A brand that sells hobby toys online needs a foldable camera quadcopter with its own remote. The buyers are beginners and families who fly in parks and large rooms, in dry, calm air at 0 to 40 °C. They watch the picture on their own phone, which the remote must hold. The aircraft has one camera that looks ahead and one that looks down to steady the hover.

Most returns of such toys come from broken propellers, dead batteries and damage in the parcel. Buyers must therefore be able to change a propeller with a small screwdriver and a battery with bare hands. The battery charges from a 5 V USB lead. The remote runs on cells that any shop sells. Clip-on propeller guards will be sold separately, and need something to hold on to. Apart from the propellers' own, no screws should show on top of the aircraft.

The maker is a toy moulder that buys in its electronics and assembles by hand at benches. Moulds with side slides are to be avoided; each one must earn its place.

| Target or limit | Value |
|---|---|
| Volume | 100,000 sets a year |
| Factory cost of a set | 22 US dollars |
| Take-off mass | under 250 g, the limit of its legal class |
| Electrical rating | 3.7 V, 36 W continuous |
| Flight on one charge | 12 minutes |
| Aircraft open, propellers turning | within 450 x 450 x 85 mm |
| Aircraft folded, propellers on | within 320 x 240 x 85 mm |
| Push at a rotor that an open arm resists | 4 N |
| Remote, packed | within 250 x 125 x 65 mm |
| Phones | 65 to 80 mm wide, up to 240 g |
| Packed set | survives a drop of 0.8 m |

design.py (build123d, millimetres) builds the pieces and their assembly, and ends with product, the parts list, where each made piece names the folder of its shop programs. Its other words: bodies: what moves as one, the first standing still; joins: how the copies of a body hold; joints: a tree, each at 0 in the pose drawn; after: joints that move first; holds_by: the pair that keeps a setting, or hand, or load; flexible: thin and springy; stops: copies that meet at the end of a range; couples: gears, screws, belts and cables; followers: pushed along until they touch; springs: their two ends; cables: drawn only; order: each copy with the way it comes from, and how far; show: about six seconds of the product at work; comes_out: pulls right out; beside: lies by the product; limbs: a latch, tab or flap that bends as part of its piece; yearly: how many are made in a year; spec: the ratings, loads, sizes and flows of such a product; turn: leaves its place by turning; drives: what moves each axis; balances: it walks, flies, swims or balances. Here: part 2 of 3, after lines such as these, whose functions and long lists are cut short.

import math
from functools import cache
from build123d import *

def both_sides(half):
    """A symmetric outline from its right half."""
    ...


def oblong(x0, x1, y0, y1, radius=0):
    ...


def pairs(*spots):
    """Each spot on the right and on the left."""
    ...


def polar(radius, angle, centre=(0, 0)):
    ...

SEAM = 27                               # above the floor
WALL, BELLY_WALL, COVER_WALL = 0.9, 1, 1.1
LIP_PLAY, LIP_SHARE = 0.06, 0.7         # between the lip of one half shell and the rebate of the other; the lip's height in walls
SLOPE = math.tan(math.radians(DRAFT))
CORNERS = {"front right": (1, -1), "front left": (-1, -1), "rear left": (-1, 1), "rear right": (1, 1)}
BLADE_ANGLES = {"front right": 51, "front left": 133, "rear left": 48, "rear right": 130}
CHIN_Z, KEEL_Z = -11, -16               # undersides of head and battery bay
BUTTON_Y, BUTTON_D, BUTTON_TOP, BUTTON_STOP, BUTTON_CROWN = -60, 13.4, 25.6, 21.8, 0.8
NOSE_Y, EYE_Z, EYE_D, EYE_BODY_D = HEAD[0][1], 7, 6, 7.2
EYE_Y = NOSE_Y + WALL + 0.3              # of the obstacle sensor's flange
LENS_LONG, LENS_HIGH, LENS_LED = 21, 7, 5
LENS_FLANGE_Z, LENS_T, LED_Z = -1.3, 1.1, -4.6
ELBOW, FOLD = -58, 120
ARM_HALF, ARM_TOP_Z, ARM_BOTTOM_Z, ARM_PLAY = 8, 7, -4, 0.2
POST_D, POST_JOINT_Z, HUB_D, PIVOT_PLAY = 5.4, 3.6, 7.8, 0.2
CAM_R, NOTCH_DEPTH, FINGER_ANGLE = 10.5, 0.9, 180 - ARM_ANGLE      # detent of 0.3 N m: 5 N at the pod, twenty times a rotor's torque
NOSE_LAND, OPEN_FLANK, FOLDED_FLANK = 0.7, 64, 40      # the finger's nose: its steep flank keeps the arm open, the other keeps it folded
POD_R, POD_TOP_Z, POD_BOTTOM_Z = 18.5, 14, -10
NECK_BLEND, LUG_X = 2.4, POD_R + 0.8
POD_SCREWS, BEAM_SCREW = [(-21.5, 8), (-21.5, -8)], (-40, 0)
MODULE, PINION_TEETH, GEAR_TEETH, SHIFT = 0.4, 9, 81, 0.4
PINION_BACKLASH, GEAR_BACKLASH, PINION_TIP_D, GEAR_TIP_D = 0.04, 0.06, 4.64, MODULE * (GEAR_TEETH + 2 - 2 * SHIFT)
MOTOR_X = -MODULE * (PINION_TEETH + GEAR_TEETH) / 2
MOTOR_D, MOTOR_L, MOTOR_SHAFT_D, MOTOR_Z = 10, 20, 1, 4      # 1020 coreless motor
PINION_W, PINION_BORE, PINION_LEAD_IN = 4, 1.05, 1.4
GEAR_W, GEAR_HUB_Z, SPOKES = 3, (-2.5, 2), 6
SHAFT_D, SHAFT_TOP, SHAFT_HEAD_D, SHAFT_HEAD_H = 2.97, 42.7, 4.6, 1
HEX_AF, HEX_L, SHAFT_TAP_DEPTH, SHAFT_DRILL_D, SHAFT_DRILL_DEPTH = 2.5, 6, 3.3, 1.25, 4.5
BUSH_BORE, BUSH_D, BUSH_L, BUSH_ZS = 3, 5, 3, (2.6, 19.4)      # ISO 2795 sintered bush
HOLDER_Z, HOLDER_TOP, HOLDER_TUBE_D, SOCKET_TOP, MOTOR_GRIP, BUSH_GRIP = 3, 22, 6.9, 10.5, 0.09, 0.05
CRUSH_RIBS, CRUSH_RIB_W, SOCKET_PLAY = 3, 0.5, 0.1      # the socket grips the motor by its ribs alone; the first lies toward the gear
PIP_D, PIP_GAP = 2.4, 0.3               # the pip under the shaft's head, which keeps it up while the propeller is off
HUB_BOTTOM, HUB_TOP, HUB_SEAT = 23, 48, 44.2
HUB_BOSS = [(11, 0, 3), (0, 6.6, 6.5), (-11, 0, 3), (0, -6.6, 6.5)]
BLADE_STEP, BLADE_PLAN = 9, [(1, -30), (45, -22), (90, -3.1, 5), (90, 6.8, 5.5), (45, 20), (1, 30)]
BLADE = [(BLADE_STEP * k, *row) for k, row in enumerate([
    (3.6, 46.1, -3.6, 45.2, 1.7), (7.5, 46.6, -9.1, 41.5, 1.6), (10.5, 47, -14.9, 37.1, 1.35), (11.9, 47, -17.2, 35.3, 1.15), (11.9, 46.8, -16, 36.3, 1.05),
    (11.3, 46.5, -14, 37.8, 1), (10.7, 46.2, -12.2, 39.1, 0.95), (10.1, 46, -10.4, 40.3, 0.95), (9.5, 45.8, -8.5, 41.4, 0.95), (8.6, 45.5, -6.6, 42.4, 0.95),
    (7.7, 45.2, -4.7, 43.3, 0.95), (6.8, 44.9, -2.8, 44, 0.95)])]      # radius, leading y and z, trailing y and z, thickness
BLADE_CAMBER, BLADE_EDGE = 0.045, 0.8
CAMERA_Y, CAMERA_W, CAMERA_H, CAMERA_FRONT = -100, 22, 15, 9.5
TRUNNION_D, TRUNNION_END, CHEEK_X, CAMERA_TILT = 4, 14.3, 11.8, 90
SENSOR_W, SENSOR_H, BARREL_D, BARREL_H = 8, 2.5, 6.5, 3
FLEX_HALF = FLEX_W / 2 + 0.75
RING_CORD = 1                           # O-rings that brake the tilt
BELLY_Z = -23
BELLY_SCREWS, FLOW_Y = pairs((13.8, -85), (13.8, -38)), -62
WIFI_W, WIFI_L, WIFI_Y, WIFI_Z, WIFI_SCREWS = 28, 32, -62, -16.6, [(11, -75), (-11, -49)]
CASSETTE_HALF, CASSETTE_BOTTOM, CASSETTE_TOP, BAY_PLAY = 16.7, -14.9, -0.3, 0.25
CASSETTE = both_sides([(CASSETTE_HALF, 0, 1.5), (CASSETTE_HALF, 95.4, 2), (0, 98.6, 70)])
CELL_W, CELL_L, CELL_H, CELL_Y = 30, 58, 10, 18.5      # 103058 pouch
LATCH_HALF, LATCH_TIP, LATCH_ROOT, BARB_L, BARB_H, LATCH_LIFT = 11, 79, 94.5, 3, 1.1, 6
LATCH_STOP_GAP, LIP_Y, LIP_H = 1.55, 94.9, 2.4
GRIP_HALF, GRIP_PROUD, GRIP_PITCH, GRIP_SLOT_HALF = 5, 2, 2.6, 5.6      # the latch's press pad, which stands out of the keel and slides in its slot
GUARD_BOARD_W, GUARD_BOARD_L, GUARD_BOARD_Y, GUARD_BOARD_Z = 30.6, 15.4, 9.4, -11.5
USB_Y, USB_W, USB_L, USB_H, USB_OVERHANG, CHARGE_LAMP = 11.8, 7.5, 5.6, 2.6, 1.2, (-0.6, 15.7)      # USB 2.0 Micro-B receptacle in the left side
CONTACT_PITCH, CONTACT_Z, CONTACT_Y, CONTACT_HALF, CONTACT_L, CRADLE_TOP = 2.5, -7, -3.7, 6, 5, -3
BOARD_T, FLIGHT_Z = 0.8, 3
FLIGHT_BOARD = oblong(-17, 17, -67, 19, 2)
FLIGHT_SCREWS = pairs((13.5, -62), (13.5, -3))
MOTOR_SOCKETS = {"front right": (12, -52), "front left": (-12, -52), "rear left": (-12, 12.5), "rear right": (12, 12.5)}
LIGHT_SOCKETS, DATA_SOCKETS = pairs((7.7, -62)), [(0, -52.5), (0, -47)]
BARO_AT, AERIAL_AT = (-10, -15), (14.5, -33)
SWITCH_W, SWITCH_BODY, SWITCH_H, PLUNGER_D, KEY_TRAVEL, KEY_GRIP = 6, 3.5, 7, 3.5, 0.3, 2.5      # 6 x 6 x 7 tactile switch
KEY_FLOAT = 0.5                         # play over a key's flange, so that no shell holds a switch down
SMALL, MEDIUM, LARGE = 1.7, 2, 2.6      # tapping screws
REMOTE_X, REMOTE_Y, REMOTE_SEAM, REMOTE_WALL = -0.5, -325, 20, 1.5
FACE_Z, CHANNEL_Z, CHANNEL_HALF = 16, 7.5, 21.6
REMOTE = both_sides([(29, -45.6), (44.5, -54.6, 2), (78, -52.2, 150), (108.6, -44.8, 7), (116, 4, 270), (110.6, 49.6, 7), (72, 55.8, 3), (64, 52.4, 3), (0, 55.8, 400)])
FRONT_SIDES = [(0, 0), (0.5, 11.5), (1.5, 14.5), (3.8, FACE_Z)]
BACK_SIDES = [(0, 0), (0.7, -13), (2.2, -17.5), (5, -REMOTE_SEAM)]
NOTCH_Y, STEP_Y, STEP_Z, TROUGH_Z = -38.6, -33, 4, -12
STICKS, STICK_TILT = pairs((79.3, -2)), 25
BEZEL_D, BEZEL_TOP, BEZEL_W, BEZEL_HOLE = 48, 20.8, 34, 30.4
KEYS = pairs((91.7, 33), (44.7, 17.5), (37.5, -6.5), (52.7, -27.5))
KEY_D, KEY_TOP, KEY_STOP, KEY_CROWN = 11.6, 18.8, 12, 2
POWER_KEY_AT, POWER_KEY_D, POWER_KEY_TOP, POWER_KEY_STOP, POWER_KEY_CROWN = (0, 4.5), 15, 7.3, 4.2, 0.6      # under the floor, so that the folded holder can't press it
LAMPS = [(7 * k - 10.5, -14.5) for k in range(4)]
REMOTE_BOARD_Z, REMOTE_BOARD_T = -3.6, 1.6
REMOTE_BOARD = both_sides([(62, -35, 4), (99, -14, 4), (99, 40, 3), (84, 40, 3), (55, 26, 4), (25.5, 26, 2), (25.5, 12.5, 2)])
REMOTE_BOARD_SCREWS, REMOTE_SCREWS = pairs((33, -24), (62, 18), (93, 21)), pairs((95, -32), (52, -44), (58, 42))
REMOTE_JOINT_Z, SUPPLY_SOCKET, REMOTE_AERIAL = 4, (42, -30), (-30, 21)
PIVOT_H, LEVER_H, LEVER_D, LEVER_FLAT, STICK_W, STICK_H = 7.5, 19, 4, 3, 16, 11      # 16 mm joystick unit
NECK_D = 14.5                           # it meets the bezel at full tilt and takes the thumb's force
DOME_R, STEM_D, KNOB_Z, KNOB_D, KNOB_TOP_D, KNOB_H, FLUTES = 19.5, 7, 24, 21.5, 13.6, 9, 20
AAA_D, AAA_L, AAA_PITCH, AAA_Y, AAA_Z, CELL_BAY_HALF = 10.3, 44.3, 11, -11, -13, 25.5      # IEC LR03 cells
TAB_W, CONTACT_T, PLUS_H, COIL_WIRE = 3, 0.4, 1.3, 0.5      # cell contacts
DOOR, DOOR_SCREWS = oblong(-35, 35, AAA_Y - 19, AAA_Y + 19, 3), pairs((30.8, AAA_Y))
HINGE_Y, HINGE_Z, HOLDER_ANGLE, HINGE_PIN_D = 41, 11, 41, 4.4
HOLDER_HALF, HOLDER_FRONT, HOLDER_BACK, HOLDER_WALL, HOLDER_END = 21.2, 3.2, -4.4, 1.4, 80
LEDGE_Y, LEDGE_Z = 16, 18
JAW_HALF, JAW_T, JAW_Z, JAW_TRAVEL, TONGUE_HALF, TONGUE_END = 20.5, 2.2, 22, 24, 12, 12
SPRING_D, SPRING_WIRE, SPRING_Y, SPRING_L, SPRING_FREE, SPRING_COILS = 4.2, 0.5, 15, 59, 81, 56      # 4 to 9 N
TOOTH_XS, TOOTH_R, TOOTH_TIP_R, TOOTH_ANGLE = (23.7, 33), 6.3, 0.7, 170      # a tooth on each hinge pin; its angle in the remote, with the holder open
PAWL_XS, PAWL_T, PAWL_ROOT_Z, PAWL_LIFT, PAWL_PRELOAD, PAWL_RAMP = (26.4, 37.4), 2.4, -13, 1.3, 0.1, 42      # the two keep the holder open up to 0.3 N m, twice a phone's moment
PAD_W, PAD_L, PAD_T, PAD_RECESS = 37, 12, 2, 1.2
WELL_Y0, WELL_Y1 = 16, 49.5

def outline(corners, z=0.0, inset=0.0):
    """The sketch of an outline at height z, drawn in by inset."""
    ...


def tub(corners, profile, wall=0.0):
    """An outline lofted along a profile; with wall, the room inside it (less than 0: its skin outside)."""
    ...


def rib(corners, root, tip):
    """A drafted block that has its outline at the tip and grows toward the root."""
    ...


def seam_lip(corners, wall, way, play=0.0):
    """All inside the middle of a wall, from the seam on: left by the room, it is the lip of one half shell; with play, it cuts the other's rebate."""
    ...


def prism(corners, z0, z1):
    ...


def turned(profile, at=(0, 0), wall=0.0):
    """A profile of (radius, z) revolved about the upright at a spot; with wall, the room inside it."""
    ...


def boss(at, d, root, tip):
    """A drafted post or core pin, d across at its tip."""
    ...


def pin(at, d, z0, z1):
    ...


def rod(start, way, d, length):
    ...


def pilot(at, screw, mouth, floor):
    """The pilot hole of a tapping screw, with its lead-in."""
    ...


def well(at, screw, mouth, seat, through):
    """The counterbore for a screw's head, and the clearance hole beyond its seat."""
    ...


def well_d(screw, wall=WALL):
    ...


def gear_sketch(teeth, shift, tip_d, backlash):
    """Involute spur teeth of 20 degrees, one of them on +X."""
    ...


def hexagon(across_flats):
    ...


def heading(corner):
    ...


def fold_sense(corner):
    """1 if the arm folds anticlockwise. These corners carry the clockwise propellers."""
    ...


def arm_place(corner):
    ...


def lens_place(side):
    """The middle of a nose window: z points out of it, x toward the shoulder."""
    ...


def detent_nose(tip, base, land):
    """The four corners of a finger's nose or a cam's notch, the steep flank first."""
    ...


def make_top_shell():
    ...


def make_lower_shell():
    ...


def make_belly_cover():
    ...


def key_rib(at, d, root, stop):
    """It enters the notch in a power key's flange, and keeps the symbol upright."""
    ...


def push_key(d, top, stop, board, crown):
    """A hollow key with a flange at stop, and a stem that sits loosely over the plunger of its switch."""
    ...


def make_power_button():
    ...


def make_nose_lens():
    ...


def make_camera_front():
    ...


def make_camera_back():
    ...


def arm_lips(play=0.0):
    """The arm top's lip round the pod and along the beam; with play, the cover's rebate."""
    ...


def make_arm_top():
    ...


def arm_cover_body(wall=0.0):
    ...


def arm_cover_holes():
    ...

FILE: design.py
def make_arm_cover():
    with BuildPart() as cover:
        add([arm_cover_body(), rib(oblong(POD_R - 1, LUG_X, -1.8, 1.8), 0, -5)])      # with the lug for a guard
        add([arm_cover_body(WALL), *arm_lips(LIP_PLAY)], mode=Mode.SUBTRACT)
        add(boss((0, 0), PIP_D, WALL / 2 - SEAM, GEAR_HUB_Z[0] - SHAFT_HEAD_H - PIP_GAP))
        add([boss(at, well_d(SMALL), POD_BOTTOM_Z + WALL / 2, HOLDER_Z) for at in POD_SCREWS] + [boss(BEAM_SCREW, well_d(SMALL), ARM_BOTTOM_Z + WALL / 2, 0)])
        # Ribs that carry the foot, and vents under the motor
        floor = POD_BOTTOM_Z + WALL / 2
        add([(Rot(0, 0, 45 + 90 * k) * rib(oblong(5.4, POD_R + 3, -0.5, 0.5), floor + 0.1, POD_BOTTOM_Z / 2)) & arm_cover_body(WALL / 2) for k in range(4)])
        add([prism(oblong(MOTOR_X - 5.5, MOTOR_X + 5.5, 3 * k - 0.75, 3 * k + 0.75, 0.6), POD_BOTTOM_Z - 1, POD_BOTTOM_Z + 2) for k in (-1, 0, 1)], mode=Mode.SUBTRACT)
        # The cam's notches: open and folded, for either hand
        notch = detent_nose(CAM_R - NOTCH_DEPTH, CAM_R + 0.3, NOSE_LAND + 0.1)
        notches = [Location((ELBOW, 0, 0), side * angle) * tub([(x, side * y) for x, y in notch][::side], [(0.01, 0.5), (-0.04, ARM_BOTTOM_Z - 0.5)])
                   for side in (1, -1) for angle in (FINGER_ANGLE, FINGER_ANGLE + FOLD)]
        socket = turned([(HUB_D / 2 + 0.1, ARM_BOTTOM_Z - 1), (HUB_D / 2 + 0.1, ARM_BOTTOM_Z + 1.2), (HUB_D / 2 + 0.6, ARM_BOTTOM_Z + 1.9)], (ELBOW, 0))
        add([*arm_cover_holes(), *notches, socket], mode=Mode.SUBTRACT)
    return cover.part


def make_motor_holder():
    with BuildPart() as holder:
        with BuildSketch(Plane.XY.offset(HOLDER_Z)):
            with Locations((MOTOR_X, 0)):
                Circle(MOTOR_D / 2 + 1.2)
            with Locations((MOTOR_X / 2, 0)):
                Rectangle(-MOTOR_X, 6)
            Circle(HOLDER_TUBE_D / 2 + 0.6)
            for x, y in POD_SCREWS:
                with Locations(((x + MOTOR_X) / 2, y / 2)):
                    SlotCenterToCenter(math.hypot(x - MOTOR_X, y), 4.6, rotation=math.degrees(math.atan2(y, x - MOTOR_X)))
            with Locations(*POD_SCREWS):
                Circle(SMALL / 2 + 0.1, mode=Mode.SUBTRACT)
        extrude(amount=MOTOR_Z - HOLDER_Z)
        add([boss((MOTOR_X, 0), MOTOR_D + 1.8, MOTOR_Z - 0.5, SOCKET_TOP), boss((0, 0), HOLDER_TUBE_D, MOTOR_Z - 0.5, HOLDER_TOP),
             rib(oblong(MOTOR_X + MOTOR_D / 2 + 0.4, -3, -0.45, 0.45), MOTOR_Z - 0.5, SOCKET_TOP - 0.5)])
        r, seat = (MOTOR_D - MOTOR_GRIP) / 2, (BUSH_D - BUSH_GRIP) / 2
        add(turned([(2.7, HOLDER_Z - 1), (2.7, MOTOR_Z), (r, MOTOR_Z), (r, SOCKET_TOP - 2), (r + 0.04, SOCKET_TOP - 0.5), (r + 0.4, SOCKET_TOP + 0.1)], (MOTOR_X, 0)), mode=Mode.SUBTRACT)
        ribs = [Location((MOTOR_X, 0, 0), 360 * k / CRUSH_RIBS) * prism(oblong(r - 1, r + 1, -CRUSH_RIB_W / 2, CRUSH_RIB_W / 2), HOLDER_Z, SOCKET_TOP + 1) for k in range(CRUSH_RIBS)]
        add(boss((MOTOR_X, 0), MOTOR_D + SOCKET_PLAY, SOCKET_TOP, MOTOR_Z) - ribs, mode=Mode.SUBTRACT)
        low, high = BUSH_ZS[0] + BUSH_L, BUSH_ZS[1]
        add(turned([(seat + 0.35, HOLDER_Z - 0.1), (seat, HOLDER_Z + 0.3), (seat, low), (1.9, low), (2.05, high), (seat, high), (seat, HOLDER_TOP - 0.3), (seat + 0.3, HOLDER_TOP + 0.1)]), mode=Mode.SUBTRACT)
    return holder.part


def make_pinion():
    with BuildPart() as pinion:
        extrude(gear_sketch(PINION_TEETH, SHIFT, PINION_TIP_D, PINION_BACKLASH), amount=PINION_W / 2, both=True)
        with Locations((0, 0, PINION_W / 2)):
            CounterSinkHole(PINION_BORE / 2, PINION_LEAD_IN / 2, counter_sink_angle=90)
    return pinion.part


def make_main_gear():
    rim = MODULE * GEAR_TEETH / 2 - 2
    with BuildPart() as gear:
        extrude(gear_sketch(GEAR_TEETH, -SHIFT, GEAR_TIP_D, GEAR_BACKLASH), amount=GEAR_W / 2, both=True)
        Cylinder(rim, GEAR_W, mode=Mode.SUBTRACT)
        with BuildSketch():
            with PolarLocations(rim / 2 + 1, SPOKES):
                Rectangle(rim - 1.4, 1.5)
        extrude(amount=0.75, both=True)
        low, high = GEAR_HUB_Z
        add(pin((0, 0), 5.8, low, high))
        r = SHAFT_D / 2 - 0.035
        add(turned([(r + 0.4, low - 0.1), (r, low + 0.3), (r, high + 0.1)]), mode=Mode.SUBTRACT)
    return gear.part


def make_rotor_shaft():
    low, r = GEAR_HUB_Z[0], SHAFT_D / 2
    with BuildPart() as shaft:
        add(turned([(SHAFT_HEAD_D / 2, low - SHAFT_HEAD_H), (SHAFT_HEAD_D / 2, low), (r, low), (r, SHAFT_TOP - HEX_L)]))
        extrude(outline(hexagon(HEX_AF), SHAFT_TOP - HEX_L), amount=HEX_L, dir=(0, 0, 1))
        floor = SHAFT_TOP - SHAFT_DRILL_DEPTH
        add(turned([(0.8, SHAFT_TOP + 1), (0.8, SHAFT_TOP - SHAFT_TAP_DEPTH), (SHAFT_DRILL_D / 2, SHAFT_TOP - SHAFT_TAP_DEPTH), (SHAFT_DRILL_D / 2, floor), (0.01, floor - 0.37)]), mode=Mode.SUBTRACT)      # M1.6
    return shaft.part


def camber_line(row, hand):
    """Leading edge, middle and trailing edge of a blade's section."""
    r, lead_y, lead_z, trail_y, trail_z, _ = row
    lead, trail = Vector(r, hand * lead_y, lead_z), Vector(r, hand * trail_y, trail_z)
    return lead, (lead + trail) / 2 + Vector(0, 0, BLADE_CAMBER * (lead - trail).length), trail


def propeller_bore():
    r = BUSH_BORE / 2 + 0.02
    return [turned([(r + 0.5, HUB_BOTTOM - 0.1), (r + 0.13, HUB_BOTTOM + 0.4), (r, SHAFT_TOP - HEX_L + 0.3)]), prism(hexagon(HEX_AF + 0.06), SHAFT_TOP - HEX_L, SHAFT_TOP)]


def propeller_seat():
    return turned([(2.9, HUB_TOP + 0.1), (2.7, HUB_SEAT), (0.9, HUB_SEAT), (0.9, SHAFT_TOP - 0.1)])


def propeller(hand):
    """Two twisted blades on a long hub; hand 1 lifts when it turns anticlockwise."""
    sections, edge = [], Vector(0, 0, BLADE_EDGE / 2)
    for row in BLADE:
        lead, middle, trail = camber_line(row, hand)
        thick = Vector(0, 0, row[-1] / 2)
        sections.append(Wire([Edge.make_three_point_arc(lead + edge, middle + thick, trail + edge), Edge.make_line(trail + edge, trail - edge),
                              Edge.make_three_point_arc(trail - edge, middle - thick, lead - edge), Edge.make_line(lead - edge, lead + edge)]))
    blade = Solid.make_loft(sections) & prism([(x, hand * y, *radius) for x, y, *radius in BLADE_PLAN][::hand], HUB_BOTTOM, HUB_TOP + 2)
    with BuildPart() as prop:
        add([tub(HUB_BOSS, [(0.15, HUB_TOP - 4.6), (0, HUB_TOP - 2.5), (0.1, HUB_TOP - 0.5), (0.6, HUB_TOP)]), turned([(2.8, HUB_BOTTOM), (3.1, 39), (4, HUB_TOP - 4)])])
        with PolarLocations(0, 2):
            add(blade)
        add([*propeller_bore(), propeller_seat()], mode=Mode.SUBTRACT)
    return prop.part


def make_propeller_a():
    return propeller(-1)


def make_propeller_b():
    return propeller(1)


# ---- Aircraft: battery and boards

LID_Z = CASSETTE_TOP - COVER_WALL
TRAY_SIDES = [(0, LID_Z), (0.15, CASSETTE_BOTTOM + 0.6), (0.7, CASSETTE_BOTTOM)]
GUARD_BOARD_PEGS = pairs((12.1, 4.2))


def contact_notch():
    return rib(oblong(-6.2, 6.2, -1, 1.3), 0, GUARD_BOARD_Z + BOARD_T)


def usb_notch():
    """Open to the rim; a tab of the lid closes it above the socket."""
    return rib(oblong(-CASSETTE_HALF - 1, -CASSETTE_HALF + 1.5, USB_Y - USB_W / 2 - 0.2, USB_Y + USB_W / 2 + 0.2), 0, GUARD_BOARD_Z + BOARD_T - 0.1)


def make_battery_tray():
    floor = CASSETTE_BOTTOM + WALL
    with BuildPart() as tray:
        add(tub(CASSETTE, TRAY_SIDES))
        add(tub(CASSETTE, TRAY_SIDES, WALL), mode=Mode.SUBTRACT)
        # Ribs before and behind the cell, and pegs of the protection board
        add([rib(oblong(-8, 8, y, y + WALL), floor - 0.4, floor + 3) for y in (CELL_Y - WALL - 0.2, CELL_Y + CELL_L + 0.2)])
        add([turned([(1.8, floor - 0.4), (1.75, GUARD_BOARD_Z), (0.95, GUARD_BOARD_Z), (0.95, GUARD_BOARD_Z + 1.5), (0.7, GUARD_BOARD_Z + 1.8)], at) for at in GUARD_BOARD_PEGS])
        # Latch: a tongue in the floor with a ribbed press pad between two barbs, which have their ramps toward the nose
        gap = LATCH_HALF + 1
        slot = [(-gap, LATCH_TIP - 1), (gap, LATCH_TIP - 1), (gap, LATCH_ROOT), (LATCH_HALF, LATCH_ROOT), (LATCH_HALF, LATCH_TIP), (-LATCH_HALF, LATCH_TIP), (-LATCH_HALF, LATCH_ROOT), (-gap, LATCH_ROOT)]
        add([prism(slot, CASSETTE_BOTTOM - 1, floor + 1), contact_notch(), usb_notch()], mode=Mode.SUBTRACT)
        barb_w = LATCH_HALF - GRIP_SLOT_HALF - 0.3
        with BuildSketch(Plane.YZ.offset(-LATCH_HALF), Plane.YZ.offset(LATCH_HALF - barb_w)):
            Polygon((LATCH_TIP, CASSETTE_BOTTOM), (LATCH_TIP + 2 * BARB_H, CASSETTE_BOTTOM - BARB_H), (LATCH_TIP + BARB_L, CASSETTE_BOTTOM - BARB_H), (LATCH_TIP + BARB_L, CASSETTE_BOTTOM), align=None)
        extrude(amount=barb_w)
        add([rib(oblong(-GRIP_HALF, GRIP_HALF, y, y + 1.1, 0.4), CASSETTE_BOTTOM + 0.4, KEEL_Z - GRIP_PROUD) for y in (LATCH_TIP + 0.3 + GRIP_PITCH * k for k in range(3))])
        # Lip that a finger pulls, and ribs at the tail
        add(rib(oblong(-GRIP_HALF, GRIP_HALF, LIP_Y, LIP_Y + 1.3, 0.4), CASSETTE_BOTTOM + 0.4, CASSETTE_BOTTOM - LIP_H))
        add([rib(oblong(3 * k - 0.6, 3 * k + 0.6, 96.8 - 0.07 * k * k, 98.3 - 0.07 * k * k), LID_Z, CASSETTE_BOTTOM + 2) for k in range(-3, 4)])
    return tray.part


def make_battery_lid():
    with BuildPart() as lid:
        extrude(outline(CASSETTE, LID_Z), amount=COVER_WALL, dir=(0, 0, 1))
        extrude(outline(CASSETTE, LID_Z, WALL + 0.1), amount=1.2, dir=(0, 0, -1))      # tongue that locates it for welding
        extrude(outline(CASSETTE, LID_Z, WALL + COVER_WALL + 0.1), amount=1.2, dir=(0, 0, -1), mode=Mode.SUBTRACT)
        add(prism(oblong(-6, 6, 0.05, WALL + 0.5), LID_Z, LID_Z - 2))      # closes the notch above the contacts
        add(rib(oblong(0.2 - CASSETTE_HALF, WALL + 0.3 - CASSETTE_HALF, USB_Y - USB_W / 2 - 0.1, USB_Y + USB_W / 2 + 0.1), LID_Z + 0.3, GUARD_BOARD_Z + BOARD_T + USB_H + 0.15))      # and that above the charging socket
        add(pin(CHARGE_LAMP, 2, LID_Z - 1, 0), mode=Mode.SUBTRACT)      # the charge lamp shows here
        add(rib(oblong(-GRIP_HALF, GRIP_HALF, LATCH_TIP + 1, LATCH_TIP + 2), LID_Z + 0.3, CASSETTE_BOTTOM + WALL + LATCH_STOP_GAP))      # stops the latch before it is overbent
    return lid.part


def bare_board(corners, thickness, holes, d):
    with BuildPart() as board:
        extrude(outline(corners), amount=thickness, dir=(0, 0, 1))
        with Locations(*holes):
            Hole(d / 2)
    return board.part


GUARD_BOARD = oblong(-GUARD_BOARD_W / 2, GUARD_BOARD_W / 2, GUARD_BOARD_Y - GUARD_BOARD_L / 2, GUARD_BOARD_Y + GUARD_BOARD_L / 2, 1)


def make_protection_board():
    return bare_board(GUARD_BOARD, BOARD_T, GUARD_BOARD_PEGS, 2)


def make_flight_board():
    return bare_board(FLIGHT_BOARD, BOARD_T, FLIGHT_SCREWS, 2)


BARO_FOAM, BARO_FOAM_T, BARO_WINDOW_D = oblong(-3.5, 3.5, -3.5, 3.5, 1), 2, 3.6


def make_barometer_foam():
    with BuildPart() as foam:
        extrude(outline(BARO_FOAM), amount=BARO_FOAM_T, dir=(0, 0, 1))
    return foam.part


def make_foam_frame():
    """It stands round the barometer, under the foam."""
    with BuildPart() as frame:
        add(make_barometer_foam())
        Hole(BARO_WINDOW_D / 2)
    return frame.part


# ---- Remote

STOP_Z = HINGE_Z + (WELL_Y1 - HINGE_Y) * math.tan(math.radians(HOLDER_ANGLE)) + HOLDER_BACK / math.cos(math.radians(HOLDER_ANGLE)) - 0.03
CHANNEL_UNDER = CHANNEL_Z - REMOTE_WALL


def channel(y0, y1, floor, wall, top=FACE_Z + 6):
    """A cut of the channel's width from top to floor."""
    return tub(oblong(-CHANNEL_HALF, CHANNEL_HALF, y0, y1), [(-SLOPE * abs(top - floor), top), (0, floor)], -wall)


def bezel(at, wall=0.0):
    """The round mound about a stick, which ends in a rounded square."""
    ring = lambda w, r, z: outline(oblong(-w / 2, w / 2, -w / 2, w / 2, r), z, wall * 1.3).outer_wire()
    sections = [ring(BEZEL_D + 3.4, BEZEL_D / 2 + 1.6, FACE_Z - 1.2 - wall), ring(BEZEL_W + 6, 16.5, BEZEL_TOP - 1.7 - wall * 0.8), ring(BEZEL_W, 12, BEZEL_TOP - wall)]
    return Pos(*at) * Solid.make_loft(sections, ruled=True)


@cache
def remote_front_body(wall=0.0):
    with BuildPart() as body:
        add([tub(REMOTE, FRONT_SIDES, wall), *(bezel(at, wall) for at in STICKS)])
        for y0, y1, floor in ((-70, WELL_Y1, CHANNEL_Z), (WELL_Y0, 70, STOP_Z), (-70, STEP_Y, STEP_Z), (-70, NOTCH_Y, -4)):
            add(channel(y0, y1, floor, wall), mode=Mode.SUBTRACT)
    return body.part


def hinge_notches():
    """Seats of the holder's hinge pins, open toward the back shell."""
    r = HINGE_PIN_D / 2 + 0.1
    with BuildPart() as notches:
        with BuildSketch(Plane.YZ.offset(-CHANNEL_HALF - 3)):
            with Locations((HINGE_Y, HINGE_Z)):
                Circle(r)
            Polygon((HINGE_Y - r - 0.7, 3), (HINGE_Y + r + 0.7, 3), (HINGE_Y + r, HINGE_Z), (HINGE_Y - r, HINGE_Z), align=None)
        extrude(amount=2 * CHANNEL_HALF + 6)
        Box(2 * CHANNEL_HALF - 2, 200, 60, mode=Mode.SUBTRACT)
    return notches.part


def key_holes():
    sink = lambda at, d, top, stop: turned([(d / 2 + 1.4, top + 0.2), (d / 2 + 0.33, top - 0.6), (d / 2 + 0.28, stop - 0.3)], at)
    return [*(sink(at, KEY_D, FACE_Z, KEY_STOP) for at in KEYS), sink(POWER_KEY_AT, POWER_KEY_D, CHANNEL_Z, POWER_KEY_STOP)]


def make_remote_front():
    with BuildPart() as shell:
        add([remote_front_body(), seam_lip(REMOTE, REMOTE_WALL, -1) - prism(oblong(-CHANNEL_HALF - 3, CHANNEL_HALF + 3, -70, STEP_Y + 5), -3, 1)])
        add(remote_front_body(REMOTE_WALL), mode=Mode.SUBTRACT)
        add(rib(oblong(-0.5, 0.5, NOTCH_Y + 1.2, STEP_Y + 0.5), STEP_Z - 0.3, CHANNEL_Z - 0.5))      # rib on the channel's step
        # Key sleeves and screw bosses
        ceiling = FACE_Z - REMOTE_WALL / 2
        add([boss(at, KEY_D + 2.8, ceiling, KEY_STOP + KEY_FLOAT) for at in KEYS])
        add([boss(POWER_KEY_AT, POWER_KEY_D + 2.8, CHANNEL_Z - 0.8, POWER_KEY_STOP + KEY_FLOAT), key_rib(POWER_KEY_AT, POWER_KEY_D, CHANNEL_Z - 0.8, POWER_KEY_STOP)])
        add([boss(at, 5.4, ceiling, REMOTE_JOINT_Z) for at in REMOTE_SCREWS])
        add([pilot(at, LARGE, REMOTE_JOINT_Z, FACE_Z - REMOTE_WALL) for at in REMOTE_SCREWS], mode=Mode.SUBTRACT)
        half = BEZEL_HOLE / 2
        sticks = [Pos(*at) * prism(oblong(-half, half, -half, half, 10.5), FACE_Z, BEZEL_TOP + 1) for at in STICKS]
        lamps = [prism(oblong(x - 1.2, x + 1.2, y - 1.7, y + 1.7, 1.1), 4, CHANNEL_Z + 1) for x, y in LAMPS]
        window = prism(oblong(0.2 - CHANNEL_HALF, CHANNEL_HALF - 0.2, WELL_Y0, WELL_Y1 - 0.2), 4, CHANNEL_Z + 1)
        add([*key_holes(), *sticks, *lamps, window, hinge_notches()], mode=Mode.SUBTRACT)
    return shell.part


DOOR_Z = REMOTE_WALL - REMOTE_SEAM
CELL_BAY = oblong(-CELL_BAY_HALF, CELL_BAY_HALF, AAA_Y - 1.5 * AAA_PITCH, AAA_Y + 1.5 * AAA_PITCH, 0.5)
CELL_BAY_TOP = AAA_Z + AAA_D / 2 + 0.2


@cache
def remote_back_body(wall=0.0):
    with BuildPart() as body:
        add(tub(REMOTE, BACK_SIDES, wall))
        add([tub(DOOR, [(-0.3, -REMOTE_SEAM - 1), (-0.2, DOOR_Z)], -wall), tub(CELL_BAY, [(-0.14, -REMOTE_SEAM - 1), (0, CELL_BAY_TOP)], -wall)], mode=Mode.SUBTRACT)
    return body.part


def trough_mouth():
    return channel(-70, NOTCH_Y - 2, TROUGH_Z, 0, 1)


def remote_back_holes():
    return [*(well(at, LARGE, -REMOTE_SEAM - 1, REMOTE_JOINT_Z - REMOTE_WALL, REMOTE_JOINT_Z + 0.1) for at in REMOTE_SCREWS),
            *(pilot(at, MEDIUM, DOOR_Z, DOOR_Z + 6) for at in DOOR_SCREWS)]


PAWL_FACE = HINGE_Y - TOOTH_R - TOOTH_TIP_R + PAWL_LIFT


def pawl(side):
    """An upright leaf, drawn unloaded. With the holder open a tooth presses on the ramp at its top, and must bend it aside to fold."""
    (y, z), ramp, floor = polar(TOOTH_R, TOOTH_ANGLE, (HINGE_Y, HINGE_Z)), math.radians(PAWL_RAMP), REMOTE_WALL / 2 - REMOTE_SEAM
    touch_y, touch_z = y + PAWL_PRELOAD - TOOTH_TIP_R * math.cos(ramp), z - TOOTH_TIP_R * math.sin(ramp)
    on_ramp = lambda y: (0, y, touch_z - (y - touch_y) / math.tan(ramp))
    x0, x1 = sorted(side * x for x in PAWL_XS)
    low, high = on_ramp(PAWL_FACE + 0.5), on_ramp(PAWL_FACE - PAWL_T)
    leaf = rib(oblong(x0, x1, PAWL_FACE - PAWL_T, PAWL_FACE), floor, on_ramp(PAWL_FACE - PAWL_T + 0.7)[2])
    leaf -= Pos(x0 - 1, 0) * Solid.extrude(Face(Wire.make_polygon([low, (0, low[1], high[2]), high])), (x1 - x0 + 2, 0, 0))
    return leaf + [rib(oblong(x - 0.5, x + 0.5, PAWL_FACE - PAWL_T - 6, PAWL_FACE + 6), floor, PAWL_ROOT_Z) for x in (x0 + 1.5, x1 - 1.5)]


def make_remote_back():
    floor = REMOTE_WALL / 2 - REMOTE_SEAM
    with BuildPart() as shell:
        add(remote_back_body())
        add([remote_back_body(REMOTE_WALL), seam_lip(REMOTE, REMOTE_WALL, -1, LIP_PLAY)], mode=Mode.SUBTRACT)
        add([boss(at, well_d(LARGE, 1.2), floor, REMOTE_JOINT_Z + 1.2) for at in REMOTE_SCREWS])
        add([boss(at, 5.6, REMOTE_JOINT_Z + 2, REMOTE_JOINT_Z) for at in REMOTE_SCREWS], mode=Mode.SUBTRACT)
        add([boss(at, 4.2, DOOR_Z + 0.5 if abs(at[0]) < DOOR[1][0] + 3 else floor, REMOTE_BOARD_Z) for at in REMOTE_BOARD_SCREWS])
        add([boss(at, 4.4, DOOR_Z + 0.5, DOOR_Z + 7.2) for at in DOOR_SCREWS] + [boss((0, POWER_KEY_AT[1] - 6), 3, CELL_BAY_TOP + 0.5, REMOTE_BOARD_Z)])
        add([pilot(at, MEDIUM, REMOTE_BOARD_Z, REMOTE_BOARD_Z - 11) for at in REMOTE_BOARD_SCREWS], mode=Mode.SUBTRACT)
        # Trough that takes the folded jaw
        half, rear = CHANNEL_HALF + 0.1, NOTCH_Y + 0.1
        trough = rib(oblong(-half - 1.1, half + 1.1, -70, rear + 1.1), floor, 0) - tub(oblong(-half, half, -71, rear), [(-SLOPE, 1), (SLOPE * REMOTE_SEAM, -REMOTE_SEAM)])
        add(trough & remote_back_body(REMOTE_WALL / 2))
        add(trough_mouth(), mode=Mode.SUBTRACT)
        # Well that takes the holder's ledge, with the tongues that close the pins' seats
        add(rib(oblong(-CHANNEL_HALF - 1.3, CHANNEL_HALF + 1.3, WELL_Y0 - 1.3, WELL_Y1 - 1, 0.8), floor, CHANNEL_UNDER - 0.1))
        add(tub(oblong(-CHANNEL_HALF, CHANNEL_HALF, WELL_Y0, WELL_Y1 - 2.3), [(0, CHANNEL_UNDER), (0.26, DOOR_Z)]), mode=Mode.SUBTRACT)
        add([rib(oblong(x, x + 1.1, HINGE_Y - HINGE_PIN_D / 2, HINGE_Y + HINGE_PIN_D / 2), CHANNEL_UNDER - 0.5, HINGE_Z - HINGE_PIN_D / 2 - 0.1) for x in (CHANNEL_HALF + 0.1, -CHANNEL_HALF - 1.2)])
        add([pawl(side) for side in (1, -1)])
        # Ribs between the cells, and slots for the contacts' tabs
        add([rib(oblong(-15, 15, y - 0.5, y + 0.5), CELL_BAY_TOP + 0.5, CELL_BAY_TOP - 2.8) for y in (AAA_Y - AAA_PITCH / 2, AAA_Y + AAA_PITCH / 2)])
        add([*remote_back_holes(), *contact_slots()], mode=Mode.SUBTRACT)
    return shell.part


def contact_slots():
    slot = oblong(CELL_BAY_HALF - 0.9, CELL_BAY_HALF + 0.1, -TAB_W / 2 - 0.1, TAB_W / 2 + 0.1)
    return [Location((0, AAA_Y + AAA_PITCH * k, 0), turn) * prism(slot, CELL_BAY_TOP - 0.5, CELL_BAY_TOP + 2) for k in (-1, 0, 1) for turn in (0, 180)]


def make_battery_door():
    with BuildPart() as door:
        extrude(outline(DOOR, -REMOTE_SEAM), amount=REMOTE_WALL, dir=(0, 0, 1))
        add([boss(at, 6.2, DOOR_Z - 0.5, DOOR_Z) for at in DOOR_SCREWS])
        add([prism(oblong(-8, 8, AAA_Y + 2.5 * k - 0.5, AAA_Y + 2.5 * k + 0.5), -REMOTE_SEAM - 1, 0.3 - REMOTE_SEAM) for k in range(-2, 3)], mode=Mode.SUBTRACT)      # grip
        add([turned([(2.3, -REMOTE_SEAM - 0.1), (2.2, -REMOTE_SEAM), (1.1, 1.1 - REMOTE_SEAM), (1.1, DOOR_Z + 0.1)], at) for at in DOOR_SCREWS], mode=Mode.SUBTRACT)
    return door.part


def make_remote_board():
    return bare_board(REMOTE_BOARD, REMOTE_BOARD_T, REMOTE_BOARD_SCREWS, 2.2)


REMOTE_BOARD_TOP = REMOTE_BOARD_Z + REMOTE_BOARD_T


def make_key():
    return push_key(KEY_D, KEY_TOP, KEY_STOP, REMOTE_BOARD_TOP, KEY_CROWN)


def make_power_key():
    return push_key(POWER_KEY_D, POWER_KEY_TOP, POWER_KEY_STOP, REMOTE_BOARD_TOP, POWER_KEY_CROWN)


def flatted(d, flat, *profile):
    """A shaft with two flats, along a profile."""
    return turned([(d / 2 - inset, z) for inset, z in profile]) & tub(oblong(-d, d, -flat / 2, flat / 2), profile)


DOME_RIM = 3.5
STEM_TOP = KNOB_Z + KNOB_H - 3.5


def make_stick_dome():
    """z = 0 at the stick's pivot."""
    top = LEVER_H - PIVOT_H
    with BuildPart() as dome:
        Sphere(DOME_R)
        add(boss((0, 0), NECK_D - 0.1, DOME_R - 3, KNOB_Z))
        Sphere(DOME_R - 1.2, mode=Mode.SUBTRACT)
        add(boss((0, 0), NECK_D - 2.5, DOME_R - 5, KNOB_Z - 1.4), mode=Mode.SUBTRACT)
        split(bisect_by=Plane.XY.offset(DOME_RIM), keep=Keep.TOP)
        add([boss((0, 0), STEM_D - 0.6, KNOB_Z - 1, top - 4.5), flatted(4.4, 3.4, (0, KNOB_Z), (0, KNOB_Z + 2.9), (0.2, STEM_TOP))])
        add([flatted(LEVER_D - 0.04, LEVER_FLAT - 0.04, (-0.2, top - 5), (0, top - 2.9), (0, top)), boss((0, 0), 2.3, top - 1, KNOB_Z - 1.5)], mode=Mode.SUBTRACT)
    return dome.part


KNOB = [(KNOB_D / 2, KNOB_Z), (KNOB_D / 2 - 0.1, KNOB_Z + 2), (KNOB_TOP_D / 2, KNOB_Z + KNOB_H)]


def make_stick_knob():
    top = KNOB_Z + KNOB_H
    with BuildPart() as knob:
        add(turned(KNOB))
        with Locations((0, 0, top + 18)):
            Sphere(19, mode=Mode.SUBTRACT)      # dish for the thumb
        flute = Solid.extrude(Face(Wire.make_polygon([(KNOB_D / 2 + 0.4, -0.8, KNOB_Z + 2), (KNOB_D / 2 + 0.4, 0.8, KNOB_Z + 2), (KNOB_D / 2 - 0.65, 0, KNOB_Z + 2)])), ((KNOB_TOP_D - KNOB_D) / 2 - 0.15, 0, KNOB_H - 1.5))
        with PolarLocations(0, FLUTES):
            add(flute, mode=Mode.SUBTRACT)
        add(turned([(KNOB_D / 2 - 1.5, KNOB_Z - 1), (KNOB_D / 2 - 1.6, KNOB_Z + 1.6), (KNOB_TOP_D / 2 - 0.5, top - 2.2)]), mode=Mode.SUBTRACT)
        add(boss((0, 0), STEM_D, top - 1.8, KNOB_Z))
        add(flatted(4.5, 3.5, (-0.3, KNOB_Z - 0.1), (0, KNOB_Z + 0.3), (0, KNOB_Z + 3.2), (0.04, STEM_TOP + 0.5)), mode=Mode.SUBTRACT)
    return knob.part


HOLDER_RIM = HOLDER_BACK + HOLDER_WALL
HOLDER_CEILING = HOLDER_FRONT - HOLDER_WALL
HOLDER_PLAN = oblong(-HOLDER_HALF, HOLDER_HALF, -3.5, HOLDER_END, 0.6)
SPRING_Z = (HOLDER_RIM + HOLDER_CEILING) / 2
TONGUE_PARTING = HOLDER_RIM + 1.65
PAD_Z = HOLDER_FRONT + 1.3 + PAD_L / 2
TOOTH_TIP = polar(TOOTH_R, TOOTH_ANGLE - HOLDER_ANGLE)


@cache
def holder_body(wall=0.0):
    with BuildPart() as body:
        add(tub(HOLDER_PLAN, [(0, HOLDER_RIM), (0.08, HOLDER_FRONT)], wall))
        add(tub(oblong(0.15 - HOLDER_HALF, HOLDER_HALF - 0.15, 1.4 if wall else 0.5, LEDGE_Y - (PAD_RECESS if wall else 0), 0.6), [(0, HOLDER_RIM), (0.24, LEDGE_Z)], wall))
    return body.part


def tongue_notch():
    return rib(oblong(-TONGUE_HALF - 0.2, TONGUE_HALF + 0.2, HOLDER_END - 2, HOLDER_END + 1), HOLDER_RIM - 1, HOLDER_CEILING)

def pad_recess():      # it runs out at the ledge's edge, so that it needs no slide
    face = oblong(-PAD_W / 2 - 0.3, PAD_W / 2 + 0.3, LEDGE_Y - PAD_RECESS, LEDGE_Y + 1)
    return tub(face, [(SLOPE * (PAD_Z - z), z) for z in (PAD_Z - PAD_L / 2 - 0.3, LEDGE_Z + 1)])


def hinge_pin(side):
    """It is moulded on, and carries the detent's tooth inside the remote."""
    angle, spread = TOOTH_ANGLE - HOLDER_ANGLE, math.degrees(math.acos((HINGE_PIN_D / 2 - TOOTH_TIP_R) / TOOTH_R))
    hub, tip = (lambda turn: polar(HINGE_PIN_D / 2, angle + turn)), (lambda turn: polar(TOOTH_TIP_R, angle + turn, TOOTH_TIP))
    with BuildPart() as stud:
        with BuildSketch(Plane.YZ.offset(side * TOOTH_XS[0])):
            with BuildLine():
                Line(hub(-spread), tip(-spread))
                ThreePointArc(tip(-spread), tip(0), tip(spread))
                Line(tip(spread), hub(spread))
                ThreePointArc(hub(spread), hub(180), hub(-spread))
            make_face()
        extrude(amount=TOOTH_XS[1] - TOOTH_XS[0], dir=(side, 0, 0))
        add(rod((side * (HOLDER_HALF - 1), 0, 0), (side, 0, 0), HINGE_PIN_D, TOOTH_XS[0] - HOLDER_HALF + 1))
    return stud.part


def make_phone_holder():
    with BuildPart() as holder:
        add(holder_body())
        add(holder_body(HOLDER_WALL), mode=Mode.SUBTRACT)
        # Hinge pins with the pads behind them, guides of the tongue and the spring's lug
        for side in (1, -1):
            add([hinge_pin(side), rib(oblong(*sorted((side * (HOLDER_HALF - 3), side * (HOLDER_HALF - 0.8))), -2.6, 2.5), HOLDER_FRONT - 0.3, HOLDER_RIM)])
        add([rib(oblong(x, x + 1.1, LEDGE_Y, HOLDER_END - 0.8), HOLDER_CEILING + 0.4, HOLDER_RIM) for x in (TONGUE_HALF + 0.25, -TONGUE_HALF - 1.35)])
        add(rib(oblong(-1.9, 1.9, SPRING_Y + SPRING_L + 0.03, SPRING_Y + SPRING_L + 2.5), HOLDER_CEILING + 0.4, HOLDER_RIM))
        # Stops that end the jaw's travel
        stop = TONGUE_END + 3 + JAW_TRAVEL
        add([prism(oblong(x - 1.5, x + 1.5, stop, stop + 2), HOLDER_CEILING - 2.6, HOLDER_CEILING + 0.4) for x in (7.3, -7.3)])
        add([tongue_notch(), pad_recess()], mode=Mode.SUBTRACT)
    return holder.part


def make_holder_cover():
    with BuildPart() as cover:
        extrude(outline(HOLDER_PLAN, HOLDER_BACK), amount=HOLDER_WALL, dir=(0, 0, 1))
        x = HOLDER_HALF - HOLDER_WALL - 0.15
        add([rib(oblong(x0, x0 + 1.1, 3, HOLDER_END - HOLDER_WALL - 0.2), HOLDER_RIM - 0.5, HOLDER_RIM + 3.6) for x0 in (x - 1.15, 0.05 - x)])      # they stiffen it, and locate it for welding
        add([rib(oblong(0.5 - x, x - 0.5, y - 0.6, y + 0.6), HOLDER_RIM - 0.5, HOLDER_RIM + 4.5) for y in (6.5, 9.5)])      # behind the stop
        add([rib(oblong(side * (x - 3) - 0.6, side * (x - 3) + 0.6, -1.8, 2 * LEDGE_Y), HOLDER_RIM - 0.5, HOLDER_RIM + 4.3) for side in (1, -1)])      # from the hinge across the stop
    return cover.part


def make_phone_jaw():
    low, high = HOLDER_RIM + 0.15, HOLDER_CEILING - 0.15
    with BuildPart() as jaw:
        add(tub(oblong(-JAW_HALF, JAW_HALF, HOLDER_END, HOLDER_END + JAW_T, 0.6), [(0.03, HOLDER_BACK), (0, TONGUE_PARTING), (0.25, JAW_Z)]))
        # Tongue, with a window for the spring and two grooves for the stops
        add(tub(oblong(-TONGUE_HALF, TONGUE_HALF, TONGUE_END, HOLDER_END + 1), [(0.02, low), (0, TONGUE_PARTING), (0.04, high)]))
        add([prism(oblong(x - 3.2, x + 3.2, TONGUE_END + 3, HOLDER_END - 1.5), TONGUE_PARTING, high + 1) for x in (7.3, -7.3)], mode=Mode.SUBTRACT)
        window = oblong(-SPRING_D / 2 - 0.2, SPRING_D / 2 + 0.2, SPRING_Y, SPRING_Y + SPRING_L + 4)
        add(tub(window, [(-0.04, low - 1), (0, TONGUE_PARTING), (-0.05, high + 1)]), mode=Mode.SUBTRACT)
    return jaw.part


def make_jaw_spring():      # the envelope of its coils
    with BuildPart() as spring:
        with BuildSketch():
            Circle(SPRING_D / 2)
            Circle(SPRING_D / 2 - SPRING_WIRE, mode=Mode.SUBTRACT)
        extrude(amount=SPRING_L)
    return spring.part


PAD = oblong(-PAD_W / 2, PAD_W / 2, -PAD_L / 2, PAD_L / 2, 1)


def make_phone_pad():
    with BuildPart() as pad:
        extrude(outline(PAD), amount=PAD_T, dir=(0, 0, 1))
    return pad.part


# ---- Bought parts

def pan_screw(d, length, head_d, head_h, point):
    with BuildPart() as screw:
        r = head_d / 2
        add(turned([(d / 2 - point, -length), (d / 2, -length + min(0.8 * d, 2 * point)), (d / 2, 0), (r, 0), (r, head_h * 0.55), (r * 0.68, head_h)]))
        with Locations((0, 0, head_h)), PolarLocations(0, 2, angular_range=180):
            Box(d * 1.05, d * 0.22, head_h * 1.1, mode=Mode.SUBTRACT)
    return screw.part


def make_tapping_screw(d, length):
    return pan_screw(d, length, 1.9 * d, 0.83 * d, 0.4 * d)


def make_propeller_screw():
    return pan_screw(1.6, 4, 3.2, 1.3, 0.15)


def make_door_screw():
    with BuildPart() as screw:
        add(turned([(0.2, -6), (1, -4.4), (1, -1.1), (2.05, -0.05), (2.05, 0)]))
        with PolarLocations(0, 2, angular_range=180):
            Box(2.1, 0.45, 1.4, mode=Mode.SUBTRACT)
    return screw.part


def sleeve(bore, d, length):
    with BuildPart() as ring:
        Cylinder(d / 2, length, align=(Align.CENTER, Align.CENTER, Align.MIN))
        Hole(bore / 2)
    return ring.part


def make_bush():
    return sleeve(BUSH_BORE, BUSH_D, BUSH_L)


def make_thrust_washer():
    return sleeve(3.2, 7, 0.5)


def make_motor_can():
    with BuildPart() as can:
        add(turned([(MOTOR_D / 2 - 0.3, 0), (MOTOR_D / 2, 0.3), (MOTOR_D / 2, MOTOR_L)]))
        add([pin((0, 0), MOTOR_SHAFT_D + 0.04, -1, MOTOR_L - 2)], mode=Mode.SUBTRACT)
    return can.part


def make_motor_rotor():
    with BuildPart() as rotor:
        add(pin((0, 0), MOTOR_SHAFT_D, -MOTOR_Z - PINION_W / 2, MOTOR_L - 2.1))
    return rotor.part


def make_led():
    with BuildPart() as led:
        add([turned([(1.9, 0), (1.9, 1), (1.5, 1), (1.5, 3.66)]), Pos(0, 0, 3.66) * Solid.make_sphere(1.499), *(prism(oblong(x - 0.25, x + 0.25, -0.25, 0.25), -4, 0.1) for x in (1.25, -1.25))])
    return led.part


def make_obstacle_sensor():
    """z = 0 on its flange."""
    with BuildPart() as sensor:
        add(turned([(EYE_BODY_D / 2, -3), (EYE_BODY_D / 2, 0), (EYE_D / 2, 0), (EYE_D / 2, 3.2), (EYE_D / 2 - 0.4, 3.5)]))
        add(pin((0, 0), EYE_D - 2, 3, 4), mode=Mode.SUBTRACT)
    return sensor.part


def make_camera_module():
    """z = 0 where the barrel leaves the sensor's block."""
    with BuildPart() as camera:
        Box(SENSOR_W, SENSOR_W, SENSOR_H, align=(Align.CENTER, Align.CENTER, Align.MAX))
        add(turned([(BARREL_D / 2, 0), (BARREL_D / 2, BARREL_H - 0.2), (BARREL_D / 2 - 1, BARREL_H - 0.2), (1, BARREL_H - 0.8)]))
    return camera.part


def make_o_ring(bore):
    with BuildPart() as ring:
        Torus((bore + RING_CORD) / 2, RING_CORD / 2)
    return ring.part


def make_wifi_board():
    with BuildPart() as board:
        Box(WIFI_W, WIFI_L, BOARD_T, align=(Align.CENTER, Align.CENTER, Align.MIN))
        with Locations(*((x, y - WIFI_Y) for x, y in WIFI_SCREWS)):
            Hole(1)
        # All on top: shield can and socket of the lead; sockets of the nose camera and of the downward camera
        add([prism(oblong(-8, 8, -8, 7), BOARD_T, BOARD_T + 2), prism(oblong(2.7, 8.3, 11.4, 14.6), BOARD_T, BOARD_T + 4)])
        add([prism(socket, BOARD_T, BOARD_T + 1.2) for socket in (oblong(-FLEX_HALF, FLEX_HALF, -15, -11), oblong(-13, -9, -FLEX_HALF, FLEX_HALF))])
    return board.part


def make_lithium_cell():
    with BuildPart() as cell:
        Box(CELL_W, CELL_L, CELL_H, align=(Align.CENTER, Align.MIN, Align.MIN))
        fillet(cell.edges().filter_by(Axis.Y), 2)
    return cell.part


BLADE_XS = [CONTACT_PITCH * (k - 1.5) for k in range(4)]


def make_contact_block():
    """Hangs under the flight board, z = 0 on the board; its four blades point to the tail, and have bevelled tips."""
    z, tip = CONTACT_Z - FLIGHT_Z, 5.5 - CONTACT_Y
    with BuildPart() as block:
        add(prism(oblong(-CONTACT_HALF, CONTACT_HALF, -CONTACT_L / 2, CONTACT_L / 2), z - 2.5, 0))
        add([prism([(x - 0.3, 2), (x + 0.3, 2), (x + 0.3, tip - 0.7), (x + 0.1, tip), (x - 0.1, tip), (x - 0.3, tip - 0.7)], z - 1.5, z + 1.5) for x in BLADE_XS])
    return block.part


RECEPTACLE_Y = 3.9


def make_battery_receptacle():
    z = CONTACT_Z - GUARD_BOARD_Z - BOARD_T
    with BuildPart() as receptacle:
        add(prism(oblong(-6, 6, -3.5, 3.5), 0, z + 3))
        # Each slot opens in a funnel, which gathers a blade that is 0.7 off
        slots = [Plane.XZ.location * tub(oblong(x - 0.32, x + 0.32, z - 1.8, z + 1.8), [(-0.7, 3.6), (0, 2.3), (0, -2.3)]) for x in BLADE_XS]
        add(slots, mode=Mode.SUBTRACT)
    return receptacle.part


def make_charging_socket():
    """USB 2.0 Micro-B: a mouth of 6.9 x 1.85 with its tongue. It opens toward -x at x = 0, and stands on z = 0."""
    mouth = both_sides([(2.7, 0.35), (3.45, 1.1), (3.45, 2.2)])
    with BuildPart() as socket:
        Box(USB_L, USB_W, USB_H, align=(Align.MIN, Align.CENTER, Align.MIN))
        add(Plane.YZ.location * prism(mouth, -1, 3.5), mode=Mode.SUBTRACT)
        add(prism(oblong(0.8, 4, -2.5, 2.5), 1.3, 1.9))
    return socket.part


XH_2, PICO_2, PICO_3 = (7.4, 5.75, 7), (4.25, 3.2, 4.2), (5.5, 3.2, 4.2)      # JST XH and Molex PicoBlade headers: length, width, height


def plug_outline(length, width):
    """With the key that lets it in one way only."""
    x, y = length / 2 - 0.6, width / 2 - 0.6
    return [(-x, -y), (-0.5, -y), (-0.5, -y - 0.3), (0.5, -y - 0.3), (0.5, -y), (x, -y), (x, y), (-x, y)]


def make_socket(length, width, height):
    with BuildPart() as socket:
        Box(length, width, height, align=(Align.CENTER, Align.CENTER, Align.MIN))
        add(prism(plug_outline(length, width), 1.2, height + 1), mode=Mode.SUBTRACT)
    return socket.part


def make_plug(length, width, height):
    with BuildPart() as plug:
        add([tub(plug_outline(length, width), [(-0.015, 1.2), (-0.015, height + 1)]), prism(oblong(-length / 2, length / 2, 0.6 - width / 2, width / 2 - 0.6), height + 0.6, height + 1.5)])
    return plug.part


def make_switch():
    with BuildPart() as switch:
        Box(SWITCH_W, SWITCH_W, SWITCH_BODY, align=(Align.CENTER, Align.CENTER, Align.MIN))
        add(turned([(2.3, 2 - KEY_TRAVEL), (2.3, 3), (PLUNGER_D / 2 + 0.04, 3), (PLUNGER_D / 2 + 0.04, SWITCH_BODY + 1)]), mode=Mode.SUBTRACT)
    return switch.part


def make_switch_plunger():
    with BuildPart() as plunger:
        add(turned([(2.25, 2), (2.25, 3), (PLUNGER_D / 2, 3), (PLUNGER_D / 2, SWITCH_H)]))
    return plunger.part


def make_stick_unit():
    half = STICK_W / 2
    with BuildPart() as unit:
        add([prism(oblong(-half, half, -half, half, 1), 0, STICK_H), prism(oblong(half - 1, half + 3, -4.8, 4.8), 0, STICK_H), prism(oblong(-4.8, 4.8, -half - 3, 1 - half), 0, STICK_H)])      # frame and two potentiometers
        lean = math.radians(STICK_TILT)
        mouth = lambda z: (z * math.tan(lean) + (LEVER_D / 2 + 0.02) / math.cos(lean), PIVOT_H + z)
        add([Pos(0, 0, PIVOT_H) * Solid.make_sphere(4.05), turned([mouth(0.5), mouth(STICK_H - PIVOT_H + 1)])], mode=Mode.SUBTRACT)
    return unit.part


def make_stick_lever():
    top = LEVER_H - PIVOT_H
    with BuildPart() as lever:
        Sphere(4)
        add([pin((0, 0), LEVER_D, 0, top - 5), flatted(LEVER_D, LEVER_FLAT, (0, top - 5), (0, top))])
    return lever.part


def make_aaa_cell():
    with BuildPart() as cell:
        r = AAA_D / 2
        add(turned([(r - 0.4, 0), (r, 0.5), (r, AAA_L - 1.7), (r - 0.4, AAA_L - 1.2), (1.85, AAA_L - 1.2), (1.85, AAA_L)]))
    return cell.part


MINUS_H = 2 * CELL_BAY_HALF - AAA_L - PLUS_H


def contact_coil():
    """Four conical turns of wire; the end curls to the middle, and presses on the cell."""
    height, base_r, tip_r = MINUS_H - 0.25, 3.6, 1.8
    helix = Edge.make_helix(height / 4, height, base_r, center=(0, 0, 0.3), angle=math.degrees(math.atan2(tip_r - base_r, height)))
    curl = Edge.make_tangent_arc(helix @ 1, helix % 1, (0, 0, (helix @ 1).Z))
    return Solid.sweep(Face(Wire.make_circle(COIL_WIRE / 2, Plane(helix @ 0, z_dir=helix % 0))), Wire([helix, curl]))


def make_cell_contact(poles):
    """A plate with a button for each "+" and a conical spring for each "-"; z points to the cells, y to the tabs."""
    xs = [AAA_PITCH * (k - (len(poles) - 1) / 2) for k in range(len(poles))]
    roof_top = CELL_BAY_TOP + REMOTE_WALL - AAA_Z
    with BuildPart() as contact:
        add(prism(oblong(xs[0] - 4.5, xs[-1] + 4.5, -4.6, CELL_BAY_TOP - AAA_Z, 0.6), 0, CONTACT_T))
        for x, pole in zip(xs, poles):
            add(prism(oblong(x - TAB_W / 2, x + TAB_W / 2, 4, roof_top + 1.9), 0, CONTACT_T))
            add(Solid.extrude(Face(Wire.make_polygon([(x - 0.8, roof_top + 0.03, 0.1), (x - 0.8, roof_top + 1.7, 0.1), (x - 0.8, roof_top + 0.03, 1.3)])), (1.6, 0, 0)))      # barb
            if pole == "+":
                add(turned([(2.6, 0.1), (1.8, PLUS_H)], (x, 0)))
            else:
                add(Pos(x, 0) * contact_coil())
    return contact.part


# ---- Assembly

AIR = Pos(0, 0, SEAM)
GROUND = Pos(REMOTE_X, REMOTE_Y, REMOTE_SEAM)
UPSIDE_DOWN = Rot(180, 0, 0)
ARMS = [AIR * arm_place(corner) for corner in CORNERS]
ROTORS = [arm * Rot(0, 0, BLADE_ANGLES[corner] - heading(corner)) for arm, corner in zip(ARMS, CORNERS)]
CLOCKWISE = [fold_sense(corner) > 0 for corner in CORNERS]
CAMERA_PLACE = AIR * Location((0, CAMERA_Y, CHIN_Z), (90, 0, 0))
ON_FLIGHT_BOARD = AIR * Pos(0, 0, FLIGHT_Z + BOARD_T)
ON_REMOTE_BOARD = GROUND * Pos(0, 0, REMOTE_BOARD_TOP)
SWITCHES = [ON_FLIGHT_BOARD * Pos(0, BUTTON_Y), *(ON_REMOTE_BOARD * Pos(*at) for at in [POWER_KEY_AT, *KEYS])]
POWER_SOCKETS = [*(ON_FLIGHT_BOARD * Pos(*MOTOR_SOCKETS[corner]) for corner in CORNERS), ON_REMOTE_BOARD * Pos(*SUPPLY_SOCKET)]
LIGHT_PLACES = [ON_FLIGHT_BOARD * Location((*at, 0), 90) for at in LIGHT_SOCKETS]
DATA_PLACES = [ON_FLIGHT_BOARD * Pos(*at) for at in DATA_SOCKETS]
PIVOTS = [ON_REMOTE_BOARD * Pos(*at, PIVOT_H) for at in STICKS]
HOLDER = GROUND * Location((0, HINGE_Y, HINGE_Z), (HOLDER_ANGLE, 0, 0))
EYE = AIR * Location((0, EYE_Y, EYE_Z), (90, 0, 0))
LEDS = [AIR * lens_place(side) * Pos(LENS_LED, 0, LED_Z) for side in (1, -1)]


def cell_end(side, k):
    """On the end wall of the remote's cell bay, facing cell k."""
    return GROUND * Plane((side * CELL_BAY_HALF, AAA_Y + AAA_PITCH * k, AAA_Z), x_dir=(0, -side, 0), z_dir=(-side, 0, 0)).location


if __name__ == "__main__":
    arm_top, arm_cover, motor_holder, bush = make_arm_top(), make_arm_cover(), make_motor_holder(), make_bush()
    motor_can, motor_rotor, pinion, main_gear = make_motor_can(), make_motor_rotor(), make_pinion(), make_main_gear()
    rotor_shaft, thrust_washer, propeller_screw = make_rotor_shaft(), make_thrust_washer(), make_propeller_screw()
    propeller_a, propeller_b, nose_lens, led = make_propeller_a(), make_propeller_b(), make_nose_lens(), make_led()
    camera_module, friction_ring, switch, switch_plunger = make_camera_module(), make_o_ring(TRUNNION_D), make_switch(), make_switch_plunger()
    short_screw, pod_screw, shell_screw = make_tapping_screw(SMALL, 5), make_tapping_screw(SMALL, 8), make_tapping_screw(MEDIUM, 8)
    board_screw, remote_screw, door_screw = make_tapping_screw(MEDIUM, 6), make_tapping_screw(LARGE, 10), make_door_screw()
    power_socket, light_socket, data_socket = (make_socket(*size) for size in (XH_2, PICO_2, PICO_3))
    power_plug, light_plug, data_plug = (make_plug(*size) for size in (XH_2, PICO_2, PICO_3))
    key, stick_unit, stick_lever, stick_dome, stick_knob = make_key(), make_stick_unit(), make_stick_lever(), make_stick_dome(), make_stick_knob()
    pivot_screw, phone_pad, aaa_cell = make_tapping_screw(MEDIUM, 14), make_phone_pad(), make_aaa_cell()
    assembly = Compound(children=[
        AIR * make_lower_shell(),  # Lower shell-1
        AIR * make_top_shell(),  # Top shell-1
        AIR * make_belly_cover(),  # Belly cover-1
        AIR * Pos(0, BUTTON_Y) * make_power_button(),  # Power button-1
        *[AIR * lens_place(side) * nose_lens for side in (1, -1)],  # Nose lens
        *[place * led for place in LEDS],  # Nose LED
        EYE * make_obstacle_sensor(),  # Obstacle sensor-1
        CAMERA_PLACE * make_camera_front(),  # Camera front-1
        CAMERA_PLACE * make_camera_back(),  # Camera back-1
        CAMERA_PLACE * Pos(0, 0, CAMERA_FRONT - BARREL_H) * camera_module,  # Camera module-1
        AIR * Pos(0, FLOW_Y, BELLY_Z + 2) * UPSIDE_DOWN * camera_module,  # Camera module-2
        *[CAMERA_PLACE * Location((side * (CAMERA_W / 2 + CHEEK_X) / 2, 0, 0), (0, 90, 0)) * friction_ring for side in (1, -1)],  # Friction ring
        AIR * Pos(0, WIFI_Y, WIFI_Z) * make_wifi_board(),  # Video board-1
        AIR * Pos(0, 0, FLIGHT_Z) * make_flight_board(),  # Flight board-1
        ON_FLIGHT_BOARD * Pos(*BARO_AT) * make_foam_frame(),  # Foam frame-1
        ON_FLIGHT_BOARD * Pos(*BARO_AT, BARO_FOAM_T) * make_barometer_foam(),  # Barometer foam-1
        AIR * Pos(0, CONTACT_Y, FLIGHT_Z) * make_contact_block(),  # Contact block-1
        *[place * switch for place in SWITCHES],  # Switch
        *[place * switch_plunger for place in SWITCHES],  # Switch plunger
        *[place * power_socket for place in POWER_SOCKETS],  # Power socket
